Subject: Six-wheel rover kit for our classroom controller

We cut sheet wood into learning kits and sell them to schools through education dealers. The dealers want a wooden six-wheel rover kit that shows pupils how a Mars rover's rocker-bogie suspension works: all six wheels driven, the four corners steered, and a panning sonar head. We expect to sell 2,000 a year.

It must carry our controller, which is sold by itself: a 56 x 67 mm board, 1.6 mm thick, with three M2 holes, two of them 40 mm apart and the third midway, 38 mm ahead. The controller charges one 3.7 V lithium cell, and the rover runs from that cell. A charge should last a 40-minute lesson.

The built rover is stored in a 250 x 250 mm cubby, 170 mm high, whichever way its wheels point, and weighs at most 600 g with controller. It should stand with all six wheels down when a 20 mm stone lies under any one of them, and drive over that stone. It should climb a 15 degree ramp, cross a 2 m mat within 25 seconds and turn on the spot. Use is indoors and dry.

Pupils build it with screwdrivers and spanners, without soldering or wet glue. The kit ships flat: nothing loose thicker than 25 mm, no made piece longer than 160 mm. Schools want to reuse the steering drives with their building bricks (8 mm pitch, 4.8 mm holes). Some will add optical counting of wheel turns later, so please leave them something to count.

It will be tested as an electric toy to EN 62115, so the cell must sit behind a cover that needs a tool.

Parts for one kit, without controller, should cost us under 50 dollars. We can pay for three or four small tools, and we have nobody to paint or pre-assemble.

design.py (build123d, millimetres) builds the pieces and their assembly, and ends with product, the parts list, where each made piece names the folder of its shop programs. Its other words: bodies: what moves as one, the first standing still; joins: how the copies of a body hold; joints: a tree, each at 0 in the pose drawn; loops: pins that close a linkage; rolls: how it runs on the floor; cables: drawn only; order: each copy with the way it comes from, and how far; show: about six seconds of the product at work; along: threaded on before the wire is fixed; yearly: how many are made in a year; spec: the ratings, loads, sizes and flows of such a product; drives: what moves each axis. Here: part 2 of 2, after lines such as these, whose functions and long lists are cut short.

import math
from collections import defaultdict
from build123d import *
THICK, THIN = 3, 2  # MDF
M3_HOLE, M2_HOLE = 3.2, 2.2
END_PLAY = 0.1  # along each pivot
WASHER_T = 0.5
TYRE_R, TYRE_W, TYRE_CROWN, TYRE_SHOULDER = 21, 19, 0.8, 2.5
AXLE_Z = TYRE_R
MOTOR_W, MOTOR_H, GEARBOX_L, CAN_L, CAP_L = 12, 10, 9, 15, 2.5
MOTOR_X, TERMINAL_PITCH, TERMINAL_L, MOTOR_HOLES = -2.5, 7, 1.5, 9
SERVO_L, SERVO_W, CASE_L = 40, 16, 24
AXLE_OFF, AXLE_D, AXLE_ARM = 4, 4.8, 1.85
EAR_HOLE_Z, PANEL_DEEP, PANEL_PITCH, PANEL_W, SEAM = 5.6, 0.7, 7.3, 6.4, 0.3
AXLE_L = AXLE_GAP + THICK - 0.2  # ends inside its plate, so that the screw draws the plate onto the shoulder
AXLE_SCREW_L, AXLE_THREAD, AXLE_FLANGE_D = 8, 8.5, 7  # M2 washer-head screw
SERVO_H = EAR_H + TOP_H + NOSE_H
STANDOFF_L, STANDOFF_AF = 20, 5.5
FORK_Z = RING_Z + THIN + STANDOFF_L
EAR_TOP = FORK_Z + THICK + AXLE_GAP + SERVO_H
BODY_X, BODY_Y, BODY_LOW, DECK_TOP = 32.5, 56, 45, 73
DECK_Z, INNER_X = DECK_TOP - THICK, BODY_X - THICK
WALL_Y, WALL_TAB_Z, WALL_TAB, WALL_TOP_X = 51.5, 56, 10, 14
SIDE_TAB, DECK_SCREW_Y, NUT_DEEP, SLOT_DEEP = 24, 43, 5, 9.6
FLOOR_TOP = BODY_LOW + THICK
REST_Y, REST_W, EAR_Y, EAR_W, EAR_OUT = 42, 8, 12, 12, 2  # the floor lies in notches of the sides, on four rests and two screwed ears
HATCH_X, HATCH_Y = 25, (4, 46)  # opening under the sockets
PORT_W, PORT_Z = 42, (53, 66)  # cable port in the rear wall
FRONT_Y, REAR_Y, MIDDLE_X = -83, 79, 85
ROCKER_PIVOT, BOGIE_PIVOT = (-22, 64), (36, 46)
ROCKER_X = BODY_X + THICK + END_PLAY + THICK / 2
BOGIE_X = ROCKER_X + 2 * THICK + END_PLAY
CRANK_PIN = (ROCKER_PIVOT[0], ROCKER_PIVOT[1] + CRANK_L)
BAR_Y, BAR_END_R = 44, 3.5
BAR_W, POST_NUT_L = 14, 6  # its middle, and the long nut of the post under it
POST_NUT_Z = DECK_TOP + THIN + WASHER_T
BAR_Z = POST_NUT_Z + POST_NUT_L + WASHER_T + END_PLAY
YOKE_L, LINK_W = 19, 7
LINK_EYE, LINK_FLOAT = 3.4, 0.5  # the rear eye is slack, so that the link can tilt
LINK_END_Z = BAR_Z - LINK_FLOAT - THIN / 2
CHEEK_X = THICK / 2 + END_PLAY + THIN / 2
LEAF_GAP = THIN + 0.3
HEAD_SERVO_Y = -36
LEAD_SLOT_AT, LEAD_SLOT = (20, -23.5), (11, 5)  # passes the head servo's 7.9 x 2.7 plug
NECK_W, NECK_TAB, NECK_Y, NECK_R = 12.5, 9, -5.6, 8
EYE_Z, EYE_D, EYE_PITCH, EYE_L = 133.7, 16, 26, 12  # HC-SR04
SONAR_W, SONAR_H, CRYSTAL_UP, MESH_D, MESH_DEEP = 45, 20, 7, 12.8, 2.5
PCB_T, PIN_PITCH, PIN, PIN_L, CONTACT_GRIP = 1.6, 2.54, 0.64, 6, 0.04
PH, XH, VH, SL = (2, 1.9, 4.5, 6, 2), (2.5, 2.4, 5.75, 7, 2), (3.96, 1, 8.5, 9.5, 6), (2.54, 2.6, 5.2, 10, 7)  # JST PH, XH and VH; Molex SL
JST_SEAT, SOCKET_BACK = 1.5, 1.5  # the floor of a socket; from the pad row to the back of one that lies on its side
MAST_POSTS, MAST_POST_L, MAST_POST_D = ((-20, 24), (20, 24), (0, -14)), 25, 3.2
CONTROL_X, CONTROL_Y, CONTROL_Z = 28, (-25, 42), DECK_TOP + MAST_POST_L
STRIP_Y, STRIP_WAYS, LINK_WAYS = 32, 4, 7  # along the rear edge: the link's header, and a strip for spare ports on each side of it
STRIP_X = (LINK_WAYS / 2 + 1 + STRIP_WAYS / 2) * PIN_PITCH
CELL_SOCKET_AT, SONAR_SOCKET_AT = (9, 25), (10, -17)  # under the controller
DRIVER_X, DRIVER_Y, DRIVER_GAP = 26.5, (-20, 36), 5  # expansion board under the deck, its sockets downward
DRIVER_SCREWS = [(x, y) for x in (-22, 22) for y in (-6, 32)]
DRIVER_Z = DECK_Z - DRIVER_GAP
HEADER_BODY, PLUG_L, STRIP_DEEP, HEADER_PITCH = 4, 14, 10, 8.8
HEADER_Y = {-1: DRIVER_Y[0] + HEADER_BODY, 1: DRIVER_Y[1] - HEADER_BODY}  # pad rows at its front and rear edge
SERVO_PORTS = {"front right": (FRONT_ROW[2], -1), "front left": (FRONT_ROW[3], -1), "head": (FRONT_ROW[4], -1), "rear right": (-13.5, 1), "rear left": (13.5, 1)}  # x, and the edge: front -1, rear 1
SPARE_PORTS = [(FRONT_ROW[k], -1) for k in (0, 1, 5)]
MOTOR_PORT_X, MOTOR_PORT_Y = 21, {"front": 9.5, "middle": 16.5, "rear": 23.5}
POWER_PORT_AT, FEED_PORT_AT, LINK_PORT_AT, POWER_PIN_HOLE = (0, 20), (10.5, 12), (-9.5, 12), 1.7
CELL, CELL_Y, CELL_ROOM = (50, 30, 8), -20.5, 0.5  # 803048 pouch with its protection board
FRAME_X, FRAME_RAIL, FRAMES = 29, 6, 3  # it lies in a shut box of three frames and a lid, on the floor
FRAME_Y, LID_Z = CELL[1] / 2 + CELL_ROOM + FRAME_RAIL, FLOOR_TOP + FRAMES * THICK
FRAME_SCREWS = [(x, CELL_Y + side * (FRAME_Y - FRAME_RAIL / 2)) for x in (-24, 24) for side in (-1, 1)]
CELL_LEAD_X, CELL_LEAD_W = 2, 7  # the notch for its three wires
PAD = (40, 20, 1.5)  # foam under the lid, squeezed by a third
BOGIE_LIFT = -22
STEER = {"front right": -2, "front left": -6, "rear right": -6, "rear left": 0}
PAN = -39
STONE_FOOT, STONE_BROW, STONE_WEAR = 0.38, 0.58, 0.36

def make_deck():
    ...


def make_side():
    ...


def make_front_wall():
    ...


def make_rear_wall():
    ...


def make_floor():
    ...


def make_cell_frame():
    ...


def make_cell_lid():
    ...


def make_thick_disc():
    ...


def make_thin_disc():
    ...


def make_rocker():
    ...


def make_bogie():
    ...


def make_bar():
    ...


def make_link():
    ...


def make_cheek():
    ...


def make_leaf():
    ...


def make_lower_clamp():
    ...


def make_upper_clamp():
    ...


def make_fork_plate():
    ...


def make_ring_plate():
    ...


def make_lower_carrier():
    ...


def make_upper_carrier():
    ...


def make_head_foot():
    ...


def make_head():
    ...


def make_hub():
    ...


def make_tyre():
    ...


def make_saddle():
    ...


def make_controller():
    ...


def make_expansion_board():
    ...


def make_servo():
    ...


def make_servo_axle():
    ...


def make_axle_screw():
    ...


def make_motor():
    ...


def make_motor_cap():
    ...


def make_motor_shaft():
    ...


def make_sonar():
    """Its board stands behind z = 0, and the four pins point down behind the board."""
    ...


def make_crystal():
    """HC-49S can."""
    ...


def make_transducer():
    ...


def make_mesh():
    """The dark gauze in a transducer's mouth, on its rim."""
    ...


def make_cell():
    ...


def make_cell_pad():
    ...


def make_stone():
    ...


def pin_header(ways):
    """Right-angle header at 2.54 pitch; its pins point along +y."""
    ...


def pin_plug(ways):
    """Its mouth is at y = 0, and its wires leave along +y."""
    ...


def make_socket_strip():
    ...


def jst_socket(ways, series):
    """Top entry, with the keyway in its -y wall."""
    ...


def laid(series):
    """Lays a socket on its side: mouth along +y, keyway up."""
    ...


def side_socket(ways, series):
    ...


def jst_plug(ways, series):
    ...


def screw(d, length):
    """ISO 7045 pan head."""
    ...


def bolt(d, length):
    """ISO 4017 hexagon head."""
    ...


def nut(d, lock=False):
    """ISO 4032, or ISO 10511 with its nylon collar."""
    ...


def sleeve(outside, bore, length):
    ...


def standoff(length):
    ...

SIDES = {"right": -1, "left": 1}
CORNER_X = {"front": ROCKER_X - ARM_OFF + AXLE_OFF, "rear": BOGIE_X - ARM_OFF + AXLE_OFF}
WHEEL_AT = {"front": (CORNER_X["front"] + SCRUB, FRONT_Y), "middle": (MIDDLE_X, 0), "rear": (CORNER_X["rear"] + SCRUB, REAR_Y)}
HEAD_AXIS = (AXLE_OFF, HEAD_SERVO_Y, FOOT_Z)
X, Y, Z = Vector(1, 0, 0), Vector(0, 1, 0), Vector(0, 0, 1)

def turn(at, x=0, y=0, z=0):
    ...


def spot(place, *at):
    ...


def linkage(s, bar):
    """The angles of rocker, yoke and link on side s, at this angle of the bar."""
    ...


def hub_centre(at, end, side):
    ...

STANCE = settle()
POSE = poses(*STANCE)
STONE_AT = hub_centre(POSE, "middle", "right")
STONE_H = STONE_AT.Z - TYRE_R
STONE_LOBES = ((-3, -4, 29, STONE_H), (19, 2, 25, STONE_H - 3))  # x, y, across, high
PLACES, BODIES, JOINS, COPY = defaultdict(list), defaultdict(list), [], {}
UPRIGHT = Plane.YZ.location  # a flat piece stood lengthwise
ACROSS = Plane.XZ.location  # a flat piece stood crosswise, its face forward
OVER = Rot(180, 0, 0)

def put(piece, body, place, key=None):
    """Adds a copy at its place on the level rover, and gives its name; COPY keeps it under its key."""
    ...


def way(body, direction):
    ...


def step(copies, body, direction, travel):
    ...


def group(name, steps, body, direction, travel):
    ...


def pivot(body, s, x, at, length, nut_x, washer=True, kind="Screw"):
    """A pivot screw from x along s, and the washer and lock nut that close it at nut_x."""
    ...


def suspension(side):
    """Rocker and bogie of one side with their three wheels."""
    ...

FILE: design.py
def link(side):
    """A link with the universal joint for its crank, pinned to the end of the bar."""
    s, yoke, rod = SIDES[side], f"{side} yoke", f"{side} link"
    at, end, clasp = Pos(s * ROCKER_X, *CRANK_PIN), Pos(s * ROCKER_X, BAR_Y, 0), LEAF_GAP / 2 + THIN
    steps = [{"put": [put("Leaf", yoke, at * Pos(0, 0, -clasp))]},
             step([put("Cheek", yoke, at * Pos(k * CHEEK_X - THIN / 2, 0, 0) * UPRIGHT) for k in (-1, 1)], yoke, Z, 10),
             step(put("Link", rod, at * Pos(0, YOKE_L, -THIN / 2)), yoke, Z, 10),
             step(put("Leaf", yoke, at * Pos(0, 0, LEAF_GAP / 2)), yoke, Z, 10),
             step(put("Screw M3x12", yoke, at * Pos(0, YOKE_L, -clasp) * OVER), yoke, -Z, 14),
             step(put("Lock nut", yoke, at * Pos(0, YOKE_L, clasp)), yoke, Z, 10)]
    return [*group(yoke, steps, "bar", -Z, 15),
            step(put("Screw M3x12", "bar", end * Pos(0, 0, LINK_END_Z - THIN / 2 - LINK_FLOAT) * OVER), "bar", -Z, 15),
            step(put("Lock nut", "bar", end * Pos(0, 0, BAR_Z + THICK)), "bar", Z, 10)]


def differential():
    """Bar and links are built aside, and lowered onto the centre screw and over the cranks."""
    b, top, cheek = "body", BAR_Z + THICK + END_PLAY, CHEEK_X + THIN / 2
    steps = [step(put("Washer", b, Pos(0, BAR_Y, POST_NUT_Z + POST_NUT_L)), b, Z, 15)]
    steps += [*group("differential", [{"put": [put("Bar", "bar", Pos(0, BAR_Y, BAR_Z))]}, *link("right"), *link("left")], b, Z, 25),
              step(put("Washer", b, Pos(0, BAR_Y, top)), b, Z, 15),
              step(put("Lock nut", b, Pos(0, BAR_Y, top + WASHER_T)), b, Z, 15)]
    for side, s in SIDES.items():
        steps += pivot(f"{side} yoke", -s, s * (ROCKER_X + cheek), CRANK_PIN, 12, s * (ROCKER_X - cheek), washer=False)
    return steps


def under_board(x, y, turned=0):
    """A socket under the expansion board; its own y points to the rear unless it is turned."""
    return Pos(x, y, DRIVER_Z - PCB_T) * Rot(0, 180, turned)


MOUTH, SEATED = Pos(0, HEADER_BODY, PIN_PITCH / 2), Pos(0, 0, JST_SEAT)
HEADERS = {name: under_board(x, HEADER_Y[edge], 90 - 90 * edge) for name, (x, edge) in SERVO_PORTS.items()}
MOTOR_PORTS = {f"{end} {side}": under_board(s * MOTOR_PORT_X, y, 90) for side, s in SIDES.items() for end, y in MOTOR_PORT_Y.items()}
POWER_PORT, FEED_PORT, LINK_PORT = (under_board(*at) for at in (POWER_PORT_AT, FEED_PORT_AT, LINK_PORT_AT))
CELL_PORT, SONAR_PORT = Pos(*CELL_SOCKET_AT, CONTROL_Z) * Rot(0, 180, 0), Pos(*SONAR_SOCKET_AT, CONTROL_Z) * OVER
LINK_HEADER = Pos(0, STRIP_Y, CONTROL_Z + PCB_T)
SONAR = Pos(AXLE_OFF, HEAD_SERVO_Y + NECK_Y + THICK / 2, EYE_Z) * ACROSS
SONAR_PLUG = SONAR * Pos(0, -SONAR_H / 2, -PCB_T - PIN_PITCH / 2) * OVER


def soldered(board, piece, at):
    socket = put(piece, "body", at)
    JOINS.append([socket, board, "solder"])
    return socket


def plugged(board, socket_piece, plug_piece, at, seat=SEATED):
    """A socket soldered to a board, and the plug in it."""
    socket, plug = soldered(board, socket_piece, at), put(plug_piece, "body", at * seat)
    JOINS.append([plug, socket, "press"])  # a plug is held by its sprung contacts, and pulls out
    return socket, plug


def flank(side):
    """A side of the box with its nuts and its whole suspension. The pivot is set here, with both its ends in the open; later a spanner reaches its head from below."""
    b, s = "body", SIDES[side]
    x = s * (BODY_X - THICK / 2)
    plate = put("Side", b, Pos(x - THICK / 2, 0, 0) * UPRIGHT)
    nuts = [*(put("Nut M3", b, Pos(x, k * DECK_SCREW_Y, DECK_Z - NUT_DEEP) * OVER) for k in (-1, 1)), put("Nut M3", b, Pos(x, EAR_Y, FLOOR_TOP + NUT_DEEP))]
    JOINS.extend([each, plate, "press"] for each in nuts)
    pin = pivot(b, s, s * INNER_X, ROCKER_PIVOT, 16, s * (ROCKER_X + THICK / 2 + END_PLAY), kind="Bolt")
    return group(f"{side} flank", [{"put": [plate]}, step(nuts, b, s * X, 10), pin[0],
                                   step(put("Thick disc", b, Pos(s * BODY_X, *ROCKER_PIVOT) * Rot(0, 90 * s, 0)), b, s * X, 15),
                                   *group(f"{side} side", suspension(side), b, s * X, 20), *pin[1:]], b, s * X, 10)


def deck():
    """The deck with all that is screwed to it; the plugs that go in while the belly is open; those that go in through the hatch."""
    b = "body"
    plate, board = put("Deck", b, Pos(0, 0, DECK_Z)), put("Expansion board", b, Pos(0, 0, DRIVER_Z - PCB_T))
    servos = {name: plugged(board, "Servo header", "Servo plug", at, MOUTH) for name, at in HEADERS.items()}
    spares = [soldered(board, "Servo header", under_board(x, HEADER_Y[edge], 90 - 90 * edge)) for x, edge in SPARE_PORTS]
    motors = [plugged(board, "Motor socket", "Motor plug", at) for at in MOTOR_PORTS.values()]
    leads = [plugged(board, "Feed socket", "Feed plug", FEED_PORT), plugged(board, "Link socket", "Link board plug", LINK_PORT)]
    power = plugged(board, "Cell socket", "Cell plug", POWER_PORT, laid(VH) * SEATED)
    fitted = [{"put": [board]}, step([socket for socket, _ in (*servos.values(), *motors, *leads, power)] + spares, b, -Z, 10)]
    steps = [{"put": [plate]},
             step([put("Post", b, Pos(x, y, DECK_TOP)) for x, y in MAST_POSTS], b, Z, 10),
             step([put("Screw M2x8", b, Pos(x, y, DECK_Z) * OVER) for x, y in MAST_POSTS], b, -Z, 10),
             step(put("Screw M3x25", b, Pos(0, BAR_Y, DECK_Z) * OVER), b, -Z, 27),
             step(put("Thin disc", b, Pos(0, BAR_Y, DECK_TOP)), b, Z, 25),
             step(put("Washer", b, Pos(0, BAR_Y, DECK_TOP + THIN)), b, Z, 25),
             step(put("Long nut", b, Pos(0, BAR_Y, POST_NUT_Z)), b, Z, 25),
             step([put("Screw M3x12", b, Pos(x, y, DECK_TOP)) for x, y in DRIVER_SCREWS], b, Z, 14),
             step([put("Spacer", b, Pos(x, y, DRIVER_Z)) for x, y in DRIVER_SCREWS], b, -Z, 10),
             *group("expansion board", fitted, b, -Z, 10),
             step([put("Nut M3", b, Pos(x, y, DRIVER_Z - PCB_T) * OVER) for x, y in DRIVER_SCREWS], b, -Z, 8)]
    screws = [put("Screw M3x12", b, Pos(s * (BODY_X - THICK / 2), k * DECK_SCREW_Y, DECK_TOP)) for s in (-1, 1) for k in (-1, 1)]
    front, rear = ([servos[name][1] for name, (_, on) in SERVO_PORTS.items() if on == edge] for edge in (-1, 1))
    from_below = lambda plugs, along: {"put": plugs, "path": [way(b, along), way(b, -25 * Z)]}
    return ([*group("deck", steps, b, Z, 25), step(screws, b, Z, 14)],
            [from_below(front, -7 * Y), step(rear, b, Y, 20), step([plug for _, plug in leads], b, -Z, 20)],
            [step([plug for _, plug in motors], b, -Z, 20), from_below([power[1]], (VH[3] - JST_SEAT + 0.2) * Y)])


def floor():
    """The cell is boxed on the floor, which then goes up into the belly on two screws."""
    b = "body"
    lid, pad = put("Cell lid", b, Pos(0, 0, LID_Z)), put("Cell pad", b, Pos(0, CELL_Y, LID_Z - PAD[2]))
    JOINS.append([pad, lid, "glue"])  # self-adhesive
    steps = [{"put": [put("Floor", b, Pos(0, 0, BODY_LOW))]},
             step([put("Screw M2x16", b, Pos(x, y, BODY_LOW) * OVER) for x, y in FRAME_SCREWS], b, -Z, 18),
             *[step(put("Cell frame", b, Pos(0, 0, FLOOR_TOP + k * THICK)), b, Z, 15) for k in range(FRAMES)],
             step(put("Cell", b, Pos(0, CELL_Y, FLOOR_TOP)), b, Z, 12),
             *group("cell lid", [{"put": [lid]}, step(pad, b, -Z, 10)], b, Z, 10),
             step([put("Nut M2", b, Pos(x, y, LID_Z + THIN)) for x, y in FRAME_SCREWS], b, Z, 10)]
    return [*group("floor", steps, b, -Z, 18), step([put("Screw M3x12", b, Pos(s * (BODY_X - THICK / 2), EAR_Y, BODY_LOW) * OVER) for s in (-1, 1)], b, -Z, 14)]


def top_side():
    """Controller, head servo and head. The servo's plug drops through the deck's slot."""
    b, h = "body", "head"
    board = put("Controller", b, Pos(0, 0, CONTROL_Z))
    strips = [soldered(board, "Socket strip", LINK_HEADER * Pos(s * STRIP_X, 0, 0)) for s in (-1, 1)]
    header, plug = plugged(board, "Link header", "Link plug", LINK_HEADER, laid(SL) * SEATED)
    under = [plugged(board, "Feed socket", "Feed plug", CELL_PORT), plugged(board, "Sonar socket", "Sonar board plug", SONAR_PORT)]
    fitted = [{"put": [board]}, step([*strips, header], b, Z, 10), step([socket for socket, _ in under], b, -Z, 10), step([mate for _, mate in under], b, -Z, 10)]
    servo = put("Servo", b, Pos(0, HEAD_SERVO_Y, DECK_TOP), "head servo")
    axle = put("Servo axle", h, Pos(AXLE_OFF, HEAD_SERVO_Y, DECK_TOP + SERVO_H), "head axle")
    foot, head = put("Head foot", h, Pos(*HEAD_AXIS)), put("Head", h, SONAR * Pos(0, -EYE_Z, 0))
    sonar, eyes = put("Sonar", h, SONAR), [put("Transducer", h, SONAR * Pos(s * EYE_PITCH / 2, 0, 0)) for s in (-1, 1)]
    meshes = [put("Mesh", h, SONAR * Pos(s * EYE_PITCH / 2, 0, EYE_L - MESH_DEEP)) for s in (-1, 1)]
    crystal, sonar_plug = put("Crystal", h, SONAR * Pos(0, CRYSTAL_UP, 0)), put("Sonar plug", h, SONAR_PLUG)
    JOINS.extend([[servo, "Deck-1", "press"], [foot, axle, "press"], [head, foot, "press"], [sonar_plug, sonar, "press"], *[[eye, head, "press"] for eye in eyes]])
    mast = [{"put": [head]}, step([sonar, crystal, *eyes, *meshes], h, Y, 15), step(sonar_plug, h, -Z, 8)]
    return [step([servo, axle], b, Z, 15), step(foot, h, Z, 10), step(put("Axle screw", h, Pos(*HEAD_AXIS) * Pos(0, 0, THICK)), h, Z, 10),
            *group("controller", fitted, b, Z, 15), step([put("Screw M2x8", b, Pos(x, y, CONTROL_Z + PCB_T)) for x, y in MAST_POSTS], b, Z, 10),
            step(plug, b, Y, 10), *group("mast", mast, h, Z, 15)]


def assemble():
    walls = [put(f"{end} wall", "body", Pos(0, THICK / 2 + k * WALL_Y, 0) * ACROSS) for end, k in (("Front", -1), ("Rear", 1))]
    box = [*flank("right"), step(walls, "body", X, 10), *flank("left")]
    closed, inner_plugs, last_plugs = deck()
    return box + closed + differential() + top_side() + inner_plugs + floor() + last_plugs


ORDER = assemble()
PLACES["Stone"].append(Pos(STONE_AT.X, STONE_AT.Y, 0))
BODIES["stone"].append("Stone-1")

if __name__ == "__main__":
    def copies(piece, shape):
        return [place * shape for place in PLACES[piece]]

    assembly = Compound(children=[
        *copies("Deck", make_deck()),  # Deck
        *copies("Side", make_side()),  # Side
        *copies("Front wall", make_front_wall()),  # Front wall
        *copies("Rear wall", make_rear_wall()),  # Rear wall
        *copies("Floor", make_floor()),  # Floor
        *copies("Cell frame", make_cell_frame()),  # Cell frame
        *copies("Cell lid", make_cell_lid()),  # Cell lid
        *copies("Thick disc", make_thick_disc()),  # Thick disc
        *copies("Thin disc", make_thin_disc()),  # Thin disc
        *copies("Rocker", make_rocker()),  # Rocker
        *copies("Bogie", make_bogie()),  # Bogie
        *copies("Bar", make_bar()),  # Bar
        *copies("Link", make_link()),  # Link
        *copies("Cheek", make_cheek()),  # Cheek
        *copies("Leaf", make_leaf()),  # Leaf
        *copies("Lower clamp", make_lower_clamp()),  # Lower clamp
        *copies("Upper clamp", make_upper_clamp()),  # Upper clamp
        *copies("Fork plate", make_fork_plate()),  # Fork plate
        *copies("Ring plate", make_ring_plate()),  # Ring plate
        *copies("Lower carrier", make_lower_carrier()),  # Lower carrier
        *copies("Upper carrier", make_upper_carrier()),  # Upper carrier
        *copies("Head foot", make_head_foot()),  # Head foot
        *copies("Head", make_head()),  # Head
        *copies("Hub", make_hub()),  # Hub
        *copies("Tyre", make_tyre()),  # Tyre
        *copies("Saddle", make_saddle()),  # Saddle
        *copies("Controller", make_controller()),  # Controller
        *copies("Expansion board", make_expansion_board()),  # Expansion board
        *copies("Servo", make_servo()),  # Servo
        *copies("Servo axle", make_servo_axle()),  # Servo axle
        *copies("Axle screw", make_axle_screw()),  # Axle screw
        *copies("Motor", make_motor()),  # Motor
        *copies("Motor cap", make_motor_cap()),  # Motor cap
        *copies("Motor shaft", make_motor_shaft()),  # Motor shaft
        *copies("Sonar", make_sonar()),  # Sonar
        *copies("Transducer", make_transducer()),  # Transducer
        *copies("Mesh", make_mesh()),  # Mesh
        *copies("Crystal", make_crystal()),  # Crystal
        *copies("Cell", make_cell()),  # Cell
        *copies("Cell pad", make_cell_pad()),  # Cell pad
        *copies("Servo header", pin_header(3)),  # Servo header
        *copies("Servo plug", pin_plug(3)),  # Servo plug
        *copies("Link header", side_socket(LINK_WAYS, SL)),  # Link header
        *copies("Link plug", jst_plug(LINK_WAYS, SL)),  # Link plug
        *copies("Link socket", jst_socket(LINK_WAYS, PH)),  # Link socket
        *copies("Link board plug", jst_plug(LINK_WAYS, PH)),  # Link board plug
        *copies("Socket strip", make_socket_strip()),  # Socket strip
        *copies("Motor socket", jst_socket(2, PH)),  # Motor socket
        *copies("Motor plug", jst_plug(2, PH)),  # Motor plug
        *copies("Cell socket", side_socket(3, VH)),  # Cell socket
        *copies("Cell plug", jst_plug(3, VH)),  # Cell plug
        *copies("Feed socket", jst_socket(3, XH)),  # Feed socket
        *copies("Feed plug", jst_plug(3, XH)),  # Feed plug
        *copies("Sonar socket", jst_socket(4, PH)),  # Sonar socket
        *copies("Sonar board plug", jst_plug(4, PH)),  # Sonar board plug
        *copies("Sonar plug", pin_plug(4)),  # Sonar plug
        *copies("Standoff", standoff(STANDOFF_L)),  # Standoff
        *copies("Long nut", standoff(POST_NUT_L)),  # Long nut
        *copies("Post", sleeve(MAST_POST_D, 2, MAST_POST_L)),  # Post
        *copies("Spacer", sleeve(6, M3_HOLE, DRIVER_GAP)),  # Spacer
        *copies("Screw M2x8", screw(2, 8)),  # Screw M2x8
        *copies("Screw M2x16", screw(2, 16)),  # Screw M2x16
        *copies("Screw M3x10", screw(3, 10)),  # Screw M3x10
        *copies("Screw M3x12", screw(3, 12)),  # Screw M3x12
        *copies("Screw M3x16", screw(3, 16)),  # Screw M3x16
        *copies("Screw M3x25", screw(3, 25)),  # Screw M3x25
        *copies("Bolt M3x16", bolt(3, 16)),  # Bolt M3x16
        *copies("Nut M2", nut(2)),  # Nut M2
        *copies("Nut M3", nut(3)),  # Nut M3
        *copies("Lock nut", nut(3, lock=True)),  # Lock nut
        *copies("Washer", sleeve(7, M3_HOLE, WASHER_T)),  # Washer
        *copies("Stone", make_stone()),  # Stone
    ])


# ================================================================ joints and drives
def hinge(name, on, moves, at, axis, travel=None, now=0, **more):
    joint = {"name": name, "type": "hinge", "on": on, "moves": moves, "at": list(spot(POSE[on], *at)), "axis": way(on, axis), **more}
    return {**joint, "range": [round(end - now, 1) for end in travel]} if travel else joint


ROCKER_TRAVEL, BOGIE_TRAVEL, STEER_TRAVEL, PAN_TRAVEL = (-20, 20), (-34, 34), (-45, 45), (-90, 90)  # a rocker's arch meets its link just beyond
ROCKER_NOW = linkage(-1, STANCE[3])[0]  # the right one
JOINTS = [hinge("bar", "body", "bar", (0, BAR_Y, BAR_Z), Z), hinge("head pan", "body", "head", HEAD_AXIS, Z, PAN_TRAVEL, PAN)]
JOINTS.append({"name": "stone", "type": "slide", "on": "left rocker", "moves": "stone", "at": [STONE_AT.X, STONE_AT.Y, STONE_H], "axis": [0, 1, 0], "range": [0, REAR_Y + 3 * TYRE_R],
               "loose": True, "after": {"right rocker": ROCKER_TRAVEL[1] / 2}})
LOOPS = []
# The servo stalls at 0.049 N m on its 4.8 V rail. On the 3.7 V cell the N20 150:1 stalls at 0.074 N m and runs free at 52 rpm. Rated: a third and a quarter of these.
SERVO_DRIVE, WHEEL_DRIVE = {"rated": 0.016, "peak": 0.049, "speed": 500}, {"rated": 0.018, "peak": 0.074, "speed": 314}
DRIVES = [{"joint": "head pan", "by": [COPY["head servo"], COPY["head axle"]], **SERVO_DRIVE}]
# In use, uneven ground swings rockers and bogies
for side, s in SIDES.items():
    rocker, bogie, yoke = f"{side} rocker", f"{side} bogie", f"{side} yoke"
    at = (s * ROCKER_X, *ROCKER_PIVOT)
    JOINTS += [hinge(rocker, "body", rocker, at, X, ROCKER_TRAVEL, ROCKER_NOW, lifted=True) if s < 0 else
               hinge(rocker, rocker, "body", at, -X),  # the same pivot, seen from the rocker: it follows the right one through the bar
               hinge(bogie, rocker, bogie, (s * BOGIE_X, *BOGIE_PIVOT), X, BOGIE_TRAVEL, STANCE[4] if s > 0 else BOGIE_LIFT, lifted=True, holds_by="load"),  # the ground moves it
               hinge(yoke, rocker, yoke, (s * ROCKER_X, *CRANK_PIN), X),
               hinge(f"{side} link", yoke, f"{side} link", (s * ROCKER_X, CRANK_PIN[0] + YOKE_L, CRANK_PIN[1]), Z)]
    LOOPS.append({"between": [f"{side} link", "bar"], "type": "ball", "at": list(spot(POSE["bar"], s * ROCKER_X, BAR_Y, LINK_END_Z)), "axis": way("bar", Z)})  # a slack eye on a screw
    for end, (x, y) in WHEEL_AT.items():
        name, on = f"{end} {side}", bogie
        if end != "middle":
            on = f"{name} fork"
            JOINTS.append(hinge(f"{name} steer", rocker if end == "front" else bogie, on, (s * CORNER_X[end], y, FORK_Z + THICK), Z, STEER_TRAVEL, STEER[name]))
            DRIVES.append({"joint": f"{name} steer", "by": [COPY[f"{name} servo"], COPY[f"{name} axle"]], **SERVO_DRIVE})
        JOINTS.append(hinge(f"{name} wheel", on, f"{name} wheel", (s * (x + MOTOR_X), y, AXLE_Z), X))
        DRIVES.append({"joint": f"{name} wheel", "by": [COPY[f"{name} motor"], COPY[f"{name} shaft"]], **WHEEL_DRIVE})

# ================================================================ wiring
# Rails, with every drive stalled, all pixels white and the radio sending, on a cell that is nearly spent (3.5 V, the controller's cut-off; 2.9 V behind 0.075 ohm):
#   CELL    7.9 A from the protected 15 A cell, by 18 AWG wires and the 10 A VH plug to the expansion board. It is the sum of the next two.
#   VDRIVE  6.1 A behind a 10 A fuse: 1.05 A for the wheel motors (1.5 A on a full cell), and 5.05 A for the servos' step-up converter, which limits at 6.5 A or more.
#   FEED    1.8 A behind a 3 A fuse, by 22 AWG wires and 3 A XH plugs to the controller's battery socket, power switch and step-up converter.
#   VSERVO  4.8 V, 5 x 0.55 A.    +4V5, 0.93 A: 0.53 A of pixels, and 0.4 A for the 3.3 V regulator (module, sensors, sonar). The expansion board takes its 3.3 V from VSERVO.
#   VBUS    5 V from USB-C; it feeds +4V5 through a diode, and charges the cell at 0.25 A, back along the feed, which carries the thermistor's wire too.
# Stop: the power switch grounds RUN, which shuts both bridges and disconnects the servo rail. RUN is also low while the module is in reset.
# Wheel motors: three a side on one DRV8838 (1.8 A; 0.76 A stalled on a full cell), with 20 kHz PWM from the module and the direction from the PCA9685.
# Steering and head servos: PCA9685 channels, each by its own three-wire lead.  Sonar: four wires to the controller.  Link: seven signal wires, keyed at both ends.
CABLES = []
SERVO_WIRES, PAIR = ("#5a2d12", "#d0301a", "#f08a1c"), ("#b01c1c", "#151515")  # GND, VSERVO, signal; a motor's two
LINK_WIRES = ("#e8a317", "#e06a14", "#b01c1c", "#151515", "#5a2d12", "#6b1420", "#1d3a24")  # SDA, SCL, RUN, GND, LIMP (servo pulses off), right and left PWM
CELL_WIRES = ("#b01c1c", "#151515", "#e8e8e8")  # plus, minus, thermistor
SONAR_WIRES = ("#b01c1c", "#e8a317", "#e06a14", "#151515")


def lead(colours, d, *path):
    """Wires side by side. Each point of the path: body, place, heading, and the step from one wire to the next."""
    for k, colour in enumerate(colours):
        out = k - (len(colours) - 1) / 2
        through = [[body, list(spot(POSE[body], *(Vector(at) + Vector(across) * out))), way(body, Vector(heading).normalized())] for body, at, heading, across in path]
        CABLES.append({"d": d, "finish": f"{colour} plastic", "through": through})


def into(place, pitch, sign=1):
    """The last point of a lead: the back of a plug whose wires leave along its own y."""
    return "body", spot(place, 0, PLUG_L, 0), place.position - spot(place, *Y), X * (sign * pitch)


def into_jst(place, series, across):
    """The same for a keyed plug, whose wires leave along its own z."""
    return "body", spot(place, 0, 0, series[3] + series[4]), place.position - spot(place, *Z), across * series[0]


RIB, EXIT_X, EXIT_Z = 1.15, 2, 1  # pitch of a servo's ribbon, and where it leaves the case
fx, rx, ez, face = CORNER_X["front"] - AXLE_OFF + EXIT_X, CORNER_X["rear"] - AXLE_OFF + EXIT_X, EAR_TOP - EXIT_Z, SERVO_W / 2 - PANEL_DEEP
PLUG_Z = DRIVER_Z - PCB_T - PIN_PITCH / 2
lead(SERVO_WIRES, 1.1,
     ("left rocker", (fx, FRONT_Y - face, ez), (0, -1, -0.15), X * RIB),
     ("left rocker", (fx, FRONT_Y - 17, 62), -Z, X * RIB),
     ("left rocker", (fx - 10, FRONT_Y - 13.5, 55.8), (-1, 0.1, 0), Y * RIB),
     ("left rocker", (32, FRONT_Y - 11, 55.8), (-1, 0.2, 0), Y * RIB),
     ("left rocker", (22, -76, 60), (-0.4, 1, 0.2), -Z * RIB),
     ("body", (6, -56, 60), (-0.3, 1, 0.15), -Z * RIB),
     ("body", (SERVO_PORTS["front left"][0], -43, PLUG_Z), Y, -X * RIB),
     into(HEADERS["front left"] * MOUTH, PIN_PITCH, -1))
lead(SERVO_WIRES, 1.1,
     ("right rocker", (-fx, FRONT_Y + face, ez), (0, 1, -0.15), -X * RIB),
     ("right rocker", (-fx + 9, FRONT_Y + 19, 63), (1, 0.2, -0.7), Y * RIB),
     ("right rocker", (-ROCKER_X, FRONT_Y + 16, 55), (1, -0.2, 0), Y * RIB),
     ("right rocker", (-19, -72, 53), X, Y * RIB),
     ("body", (-6.5, -57, 57), (0, 1, 0.3), -X * RIB),
     ("body", (SERVO_PORTS["front right"][0], -42, PLUG_Z - 0.5), Y, -X * RIB),
     into(HEADERS["front right"] * MOUTH, PIN_PITCH, -1))
lead(SERVO_WIRES, 1.1,
     ("right bogie", (-rx, REAR_Y + face, ez), (0, 1, -0.15), -X * RIB),
     ("right bogie", (-rx + 13, REAR_Y + 20, 67), X, Y * RIB),
     ("right bogie", (-24, REAR_Y + 24, 62), (1, -0.3, -0.3), (0.3, 1, 0)),
     ("body", (SERVO_PORTS["rear right"][0], 62, PLUG_Z), -Y, X * RIB),
     into(HEADERS["rear right"] * MOUTH, PIN_PITCH))
lead(SERVO_WIRES, 1.1,
     ("left bogie", (rx, REAR_Y - face, ez), (0, -1, -0.15), X * RIB),
     ("left bogie", (rx - 12, REAR_Y - 19, 71), (-1, 0, 0.3), -Y * RIB),
     ("left bogie", (BOGIE_X - 2, REAR_Y - 17, 74), (-1, 0.3, 0), -Y * RIB),
     ("left bogie", (24, REAR_Y + 7, 67), (-0.8, 0.6, -0.4), (-0.6, -0.8, 0)),
     ("left bogie", (13, REAR_Y + 4, 60), (-0.2, -1, -0.2), X * RIB),
     ("body", (SERVO_PORTS["rear left"][0], 62, PLUG_Z), -Y, X * RIB),
     into(HEADERS["rear left"] * MOUTH, PIN_PITCH))
lead(SERVO_WIRES, 1.1,
     ("body", (EXIT_X, HEAD_SERVO_Y + face, DECK_TOP + EXIT_Z), (0, 1, 0.15), X * RIB),
     ("body", (11, -21.5, 77), (1, 0, 0.2), -Y * RIB),
     ("body", (*LEAD_SLOT_AT, DECK_Z + 1), -Z, -Y * RIB),
     ("body", (23.5, -34, 65), -Y, Z * RIB),
     ("body", (18.5, -43, 63.5), -X, Y * RIB),
     into(HEADERS["head"] * MOUTH, PIN_PITCH, -1))

# Each motor lead hangs in a loop under the belly: slack for full steering with rocker and bogie at their ends
TERMINAL_X, TWIST = MOTOR_X - GEARBOX_L - CAN_L - CAP_L - TERMINAL_L, 0.95

for side, s in SIDES.items():
    inward = -s * X
    for end, (x, y) in WHEEL_AT.items():
        on, port, tip = f"{side} bogie" if end == "middle" else f"{end} {side} fork", MOTOR_PORT_Y[end], x + TERMINAL_X
        loop = {"front": [(on, (s * (tip - 11), y + 5, 18), (-s * 0.6, 1, 0.3), Z * TWIST), ("body", (s * 27, -53, 36), (0, 1, 0.6), -X * TWIST),
                          ("body", (s * 10, -10, 41), Y, -Z * TWIST), ("body", (s * 4, 20, 41), Y, X * TWIST), ("body", (s * 9.5, 26, 41), -inward, Z * TWIST), ("body", (s * 15, 17, 40), -Y, -X * TWIST)],
                "middle": [(on, (s * 38, y - 6, 15), (-s, -0.5, -0.2), Z * TWIST), ("body", (s * 18, -3, 25), (-s * 0.2, 1, 0.6), X * TWIST), ("body", (s * 24, 12, 35), (0, 0.7, 1), X * TWIST)],
                "rear": [(on, (s * (tip - 14), y + 1, 20), inward, Z * TWIST), ("body", (s * 7, 62, 36), -Y, -X * TWIST), ("body", (s * 6, 22, 36), -Y, -Z * TWIST),
                         ("body", (s * 12, 15, 35), -inward, Y * TWIST), ("body", (s * 19, 22, 38), (s * 0.3, 0.5, 1), X * TWIST)]}[end]
        lead(PAIR, 0.9, (on, (s * tip, y, AXLE_Z), inward, Y * TERMINAL_PITCH), *loop,
             ("body", (s * MOTOR_PORT_X, port, FLOOR_TOP), Z, Y * TWIST), into_jst(MOTOR_PORTS[f"{end} {side}"], PH, Y))

BELLY_Z, PORT_LOW = 50.5, PORT_Z[0] + 2.5  # where link and feed run under the sockets, and where they leave by the rear port
FEED_END, FEED_BEND = into_jst(CELL_PORT, XH, X)[1], 4.5  # the feed crosses above the bar, and turns into its plug ahead of the bar's swing
SONAR_LOOP = 17  # below the controller: slack for the head's whole sweep
lead(LINK_WIRES, 1.2,
     ("body", into_jst(LINK_HEADER * laid(SL), SL, X)[1], Y, X * PIN_PITCH),
     ("body", (-4, 64, 84), -Z, X * PIN_PITCH),
     ("body", (LINK_PORT_AT[0] - 1, WALL_Y, PORT_LOW), (0, -1, -0.3), X * 1.3),
     ("body", (LINK_PORT_AT[0] - 1, 30, BELLY_Z), -Y, X * 1.3),
     ("body", (LINK_PORT_AT[0], LINK_PORT_AT[1] + 5, BELLY_Z), -Y, X * PH[0]),
     into_jst(LINK_PORT, PH, X))
lead(CELL_WIRES, 2,
     ("body", (CELL_LEAD_X, CELL_Y + CELL[1] / 2, FLOOR_TOP + CELL[2] / 2), Y, X * 2.1),
     ("body", (CELL_LEAD_X, HATCH_Y[0], FLOOR_TOP + CELL[2] / 2), Y, X * 2.1),
     ("body", (0, 36, 47), Y, X * 2.5),
     ("body", (0, 43.5, 53), Z, X * VH[0]),
     into_jst(POWER_PORT * laid(VH), VH, X))
lead(CELL_WIRES, 1.4,
     ("body", into_jst(FEED_PORT, XH, X)[1], -Z, X * XH[0]),
     ("body", (FEED_PORT_AT[0], FEED_PORT_AT[1] + 5, BELLY_Z - 1), Y, X * XH[0]),
     ("body", (FEED_PORT_AT[0] + 3, WALL_Y, PORT_LOW), (0.2, 1, 0.3), X * 1.5),
     ("body", (22, 66, 72), Z, X * 1.5),
     ("body", (16, 50, 93), -Y, X * 1.5),
     ("body", FEED_END + FEED_BEND * (3 * Y + Z), -Y, X * XH[0]),
     ("body", FEED_END + FEED_BEND * 2 * Y, -Z, X * XH[0]),
     ("body", FEED_END + FEED_BEND * (Y - Z), -Y, X * XH[0]),
     into_jst(CELL_PORT, XH, X))
lead(SONAR_WIRES, 0.8,
     ("head", spot(SONAR_PLUG, 0, PLUG_L, 0), -Z, X * PIN_PITCH),
     ("head", (AXLE_OFF, HEAD_SERVO_Y + 3, 101), (0, 1, -1), X * 0.9),
     ("body", (9, -25, CONTROL_Z - 6), (0.1, 0.1, -1), X * 0.9),
     ("body", (SONAR_SOCKET_AT[0], SONAR_SOCKET_AT[1] - 4, CONTROL_Z - SONAR_LOOP), Y, X * 1.5),
     into_jst(SONAR_PORT, PH, X))


def steered(front, rear=None):
    """The four corners at these angles from straight; one angle alone toes the front pair in and the rear pair out, for turning on the spot."""
    angle = lambda end, s: (-s if end == "front" else s) * front if rear is None else front if end == "front" else rear
    return {f"{end} {side} steer": angle(end, s) - STEER[f"{end} {side}"] for end in CORNER_X for side, s in SIDES.items()}


def lift(y):
    _, middle, across, high = STONE_LOBES[0]
    r, slope = STONE_WEAR * high, math.atan2(high, (STONE_BROW - STONE_FOOT) * across)
    off = max(abs(y - STONE_AT.Y - middle) - (STONE_BROW * across - r / math.tan(slope / 2)), 0)
    return max(high - r - TYRE_R + math.sqrt(max((TYRE_R + r) ** 2 - off ** 2, 0)), 0)


def crossing(run):
    bar, bogie = STANCE[3], BOGIE_LIFT
    for _ in range(30):
        rocker = POSE["left rocker"] * turn((0, *ROCKER_PIVOT), x=linkage(-1, bar)[0] - linkage(1, bar)[0])
        at = {"front right wheel": rocker, **dict.fromkeys(("middle right wheel", "rear right wheel"), rocker * turn((0, *BOGIE_PIVOT), x=bogie))}
        front, middle, rear = (hub.Z - TYRE_R - lift(hub.Y - run) for hub in (hub_centre(at, end, "right") for end in WHEEL_AT))
        bar += (front - (middle + rear) / 2) / 16
        bogie += (middle - rear) / 3
    return {"roll": run, "stone": run, "middle right wheel": round(math.degrees(run / TYRE_R), 1), "right rocker": round(linkage(-1, bar)[0] - ROCKER_NOW, 2), "right bogie": round(bogie - BOGIE_LIFT, 2)}


RUN, RUN_STEPS = 88, 16
SHOW = [{"move": {"head pan": 70 - PAN, **steered(-30, 30)}, "seconds": 0.9},
        {"move": {"head pan": -70 - PAN, **steered(30, -30)}, "seconds": 1},
        {"move": {"head pan": -PAN, **steered(44)}, "seconds": 0.8},
        {"move": steered(0, 0), "seconds": 0.6},
        *[{"move": crossing(RUN * k / RUN_STEPS), "seconds": 0.15, "steady": True} for k in range(1, RUN_STEPS + 1)],
        {"move": {"head pan": -45 - PAN}, "seconds": 0.7}]

BOARD_PIECES = ["Deck", "Side", "Front wall", "Rear wall", "Floor", "Cell frame", "Cell lid", "Thick disc", "Thin disc", "Rocker", "Bogie", "Bar", "Link", "Cheek", "Leaf",
                "Lower clamp", "Upper clamp", "Fork plate", "Ring plate", "Lower carrier", "Upper carrier", "Head foot", "Head"]
SERVO_UNIT, MOTOR_UNIT, SONAR_UNIT = "brick servo 270 deg 3.3-6 V with cross axle", "N20 gear motor 150:1 6 V 0.36 A with end cap and 200 mm lead", "HC-SR04 ultrasonic sensor 3.3 V"


def bought(name, finish, material, grams, **more):
    return {"bought": name, "finish": finish, "material": material, "grams": grams, **more}


def tapped(d, pitch, length):
    return [{"male": False, "d": d, "pitch": pitch, "from": [0, 0, 0], "to": [0, 0, length]}]


product = {
    "name": "Wooden six-wheel rover kit",
    "yearly": 2000,
    "pieces": {
        **{name: {"folder": name.lower().replace(" ", "_"), "material": "MDF", "finish": "MDF"} for name in BOARD_PIECES},
        "Hub": {"folder": "hub", "material": "ABS", "finish": "white plastic"},
        "Tyre": {"folder": "tyre", "material": "rubber NR", "finish": "black rubber"},
        "Saddle": {"folder": "saddle", "material": "ABS", "finish": "white plastic"},
        "Controller": {"folder": "controller", "material": "FR4", "finish": "black plastic"},
        "Expansion board": {"folder": "expansion_board", "material": "FR4", "finish": "black plastic"},
        "Servo": bought(SERVO_UNIT, "#c4c4c2 plastic", "ABS", 12),
        "Servo axle": bought(SERVO_UNIT, "#9a9a98 plastic", "acetal (POM)", 0.4, threads=[{"male": False, "d": 2, "pitch": 0.4, "from": [0, 0, AXLE_L], "to": [0, 0, AXLE_L - AXLE_THREAD]}]),
        "Axle screw": bought("washer-head screw M2 x 8, cross recess", "blackened steel", "steel", 0.4, threads=[{"male": True, "d": 2, "pitch": 0.4, "from": [0, 0, 0], "to": [0, 0, -AXLE_SCREW_L]}]),
        "Motor": bought(MOTOR_UNIT, "zinc steel", "steel", 9),
        "Motor cap": bought(MOTOR_UNIT, "black plastic", "PA6", 0.5),
        "Motor shaft": bought(MOTOR_UNIT, "stainless steel", "steel", 0.5),
        "Sonar": bought(SONAR_UNIT, "#12306e plastic", "FR4", 4),
        "Transducer": bought(SONAR_UNIT, "aluminium", "aluminium", 1.9),
        "Mesh": bought(SONAR_UNIT, "blackened steel", "steel", 0.1),
        "Crystal": bought(SONAR_UNIT, "stainless steel", "steel", 0.5),
        "Cell": bought("lithium polymer cell 803048 3.7 V 1000 mAh 15 A with 10 A protection circuit and thermistor", "black plastic", "lithium polymer", 25),
        "Cell pad": bought("self-adhesive foam pad 40 x 20 x 1.5", "black foam", "foam", 0.1),
        "Servo header": bought("right-angle pin header 1 x 3, 2.54", "black plastic", "PA6", 0.2),
        "Servo plug": bought("servo plug 3-way, 2.54", "black plastic", "PA6", 0.3),
        "Link header": bought("Molex SL shrouded, polarised right-angle header 1 x 7, 2.54", "black plastic", "PA6", 1.2),
        "Link plug": bought("Molex SL polarised crimp plug 7-way", "black plastic", "PA6", 0.9),
        "Link socket": bought("JST PH socket B7B-PH-K", "white plastic", "PA6", 0.4),
        "Link board plug": bought("JST PH plug PHR-7", "white plastic", "PA6", 0.3),
        "Socket strip": bought("right-angle socket strip 1 x 4, 2.54", "black plastic", "PA6", 0.4),
        "Motor socket": bought("JST PH socket B2B-PH-K", "white plastic", "PA6", 0.1),
        "Motor plug": bought("JST PH plug PHR-2", "white plastic", "PA6", 0.1),
        "Cell socket": bought("JST VH side-entry socket B3PS-VH, 10 A", "white plastic", "PA6", 1),
        "Cell plug": bought("JST VH plug VHR-3N, 10 A", "white plastic", "PA6", 1.2),
        "Feed socket": bought("JST XH socket B3B-XH-A, 3 A", "white plastic", "PA6", 0.3),
        "Feed plug": bought("JST XH plug XHP-3, 3 A", "white plastic", "PA6", 0.2),
        "Sonar socket": bought("JST PH socket B4B-PH-K", "white plastic", "PA6", 0.2),
        "Sonar board plug": bought("JST PH plug PHR-4", "white plastic", "PA6", 0.2),
        "Sonar plug": bought("female crimp plug 4-way, 2.54", "black plastic", "PA6", 0.4),
        "Standoff": bought("nylon hexagon standoff M3 x 20", "black plastic", "PA6", 0.45, threads=tapped(3, 0.5, STANDOFF_L)),
        "Long nut": bought("brass hexagon standoff M3 x 6", "brass", "brass", 1, threads=tapped(3, 0.5, POST_NUT_L)),
        "Post": bought("brass round standoff M2 x 25", "brass", "brass", 1.2, threads=tapped(2, 0.4, MAST_POST_L)),
        "Spacer": bought("nylon spacer 6 x 3.2 x 5", "white plastic", "PA6", 0.1),
        **{f"Screw {size}": {"bought": f"ISO7045 {size}"} for size in ("M2x8", "M2x16", "M3x10", "M3x12", "M3x16", "M3x25")},
        "Bolt M3x16": {"bought": "ISO4017 M3x16"},
        "Nut M2": {"bought": "ISO4032 M2"},
        "Nut M3": {"bought": "ISO4032 M3"},
        "Lock nut": {"bought": "ISO10511 M3"},
        "Washer": {"bought": "ISO7089 M3"},
        "Stone": bought("river pebble", "#6b2a18 plastic", "stone", 45, prop=True),
    },
    "bodies": {"left rocker": BODIES["left rocker"], **BODIES},
    "joins": JOINS,
    "joints": JOINTS,
    "loops": LOOPS,
    "drives": DRIVES,
    "cables": CABLES,
    "rolls": {"along": [0, -1, 0], "wheels": [[f"{end} {side} wheel", COPY[f"{end} {side} tyre"]] for side in SIDES for end in WHEEL_AT if (end, side) != ("middle", "right")]},
    "order": ORDER + [{"put": ["Stone-1"], "from": [-1, 0, 0], "travel": 50}],
    "show": SHOW,
    "spec": {"size": [230, 190, 150], "grams": 535, "volts": 3.7},
}
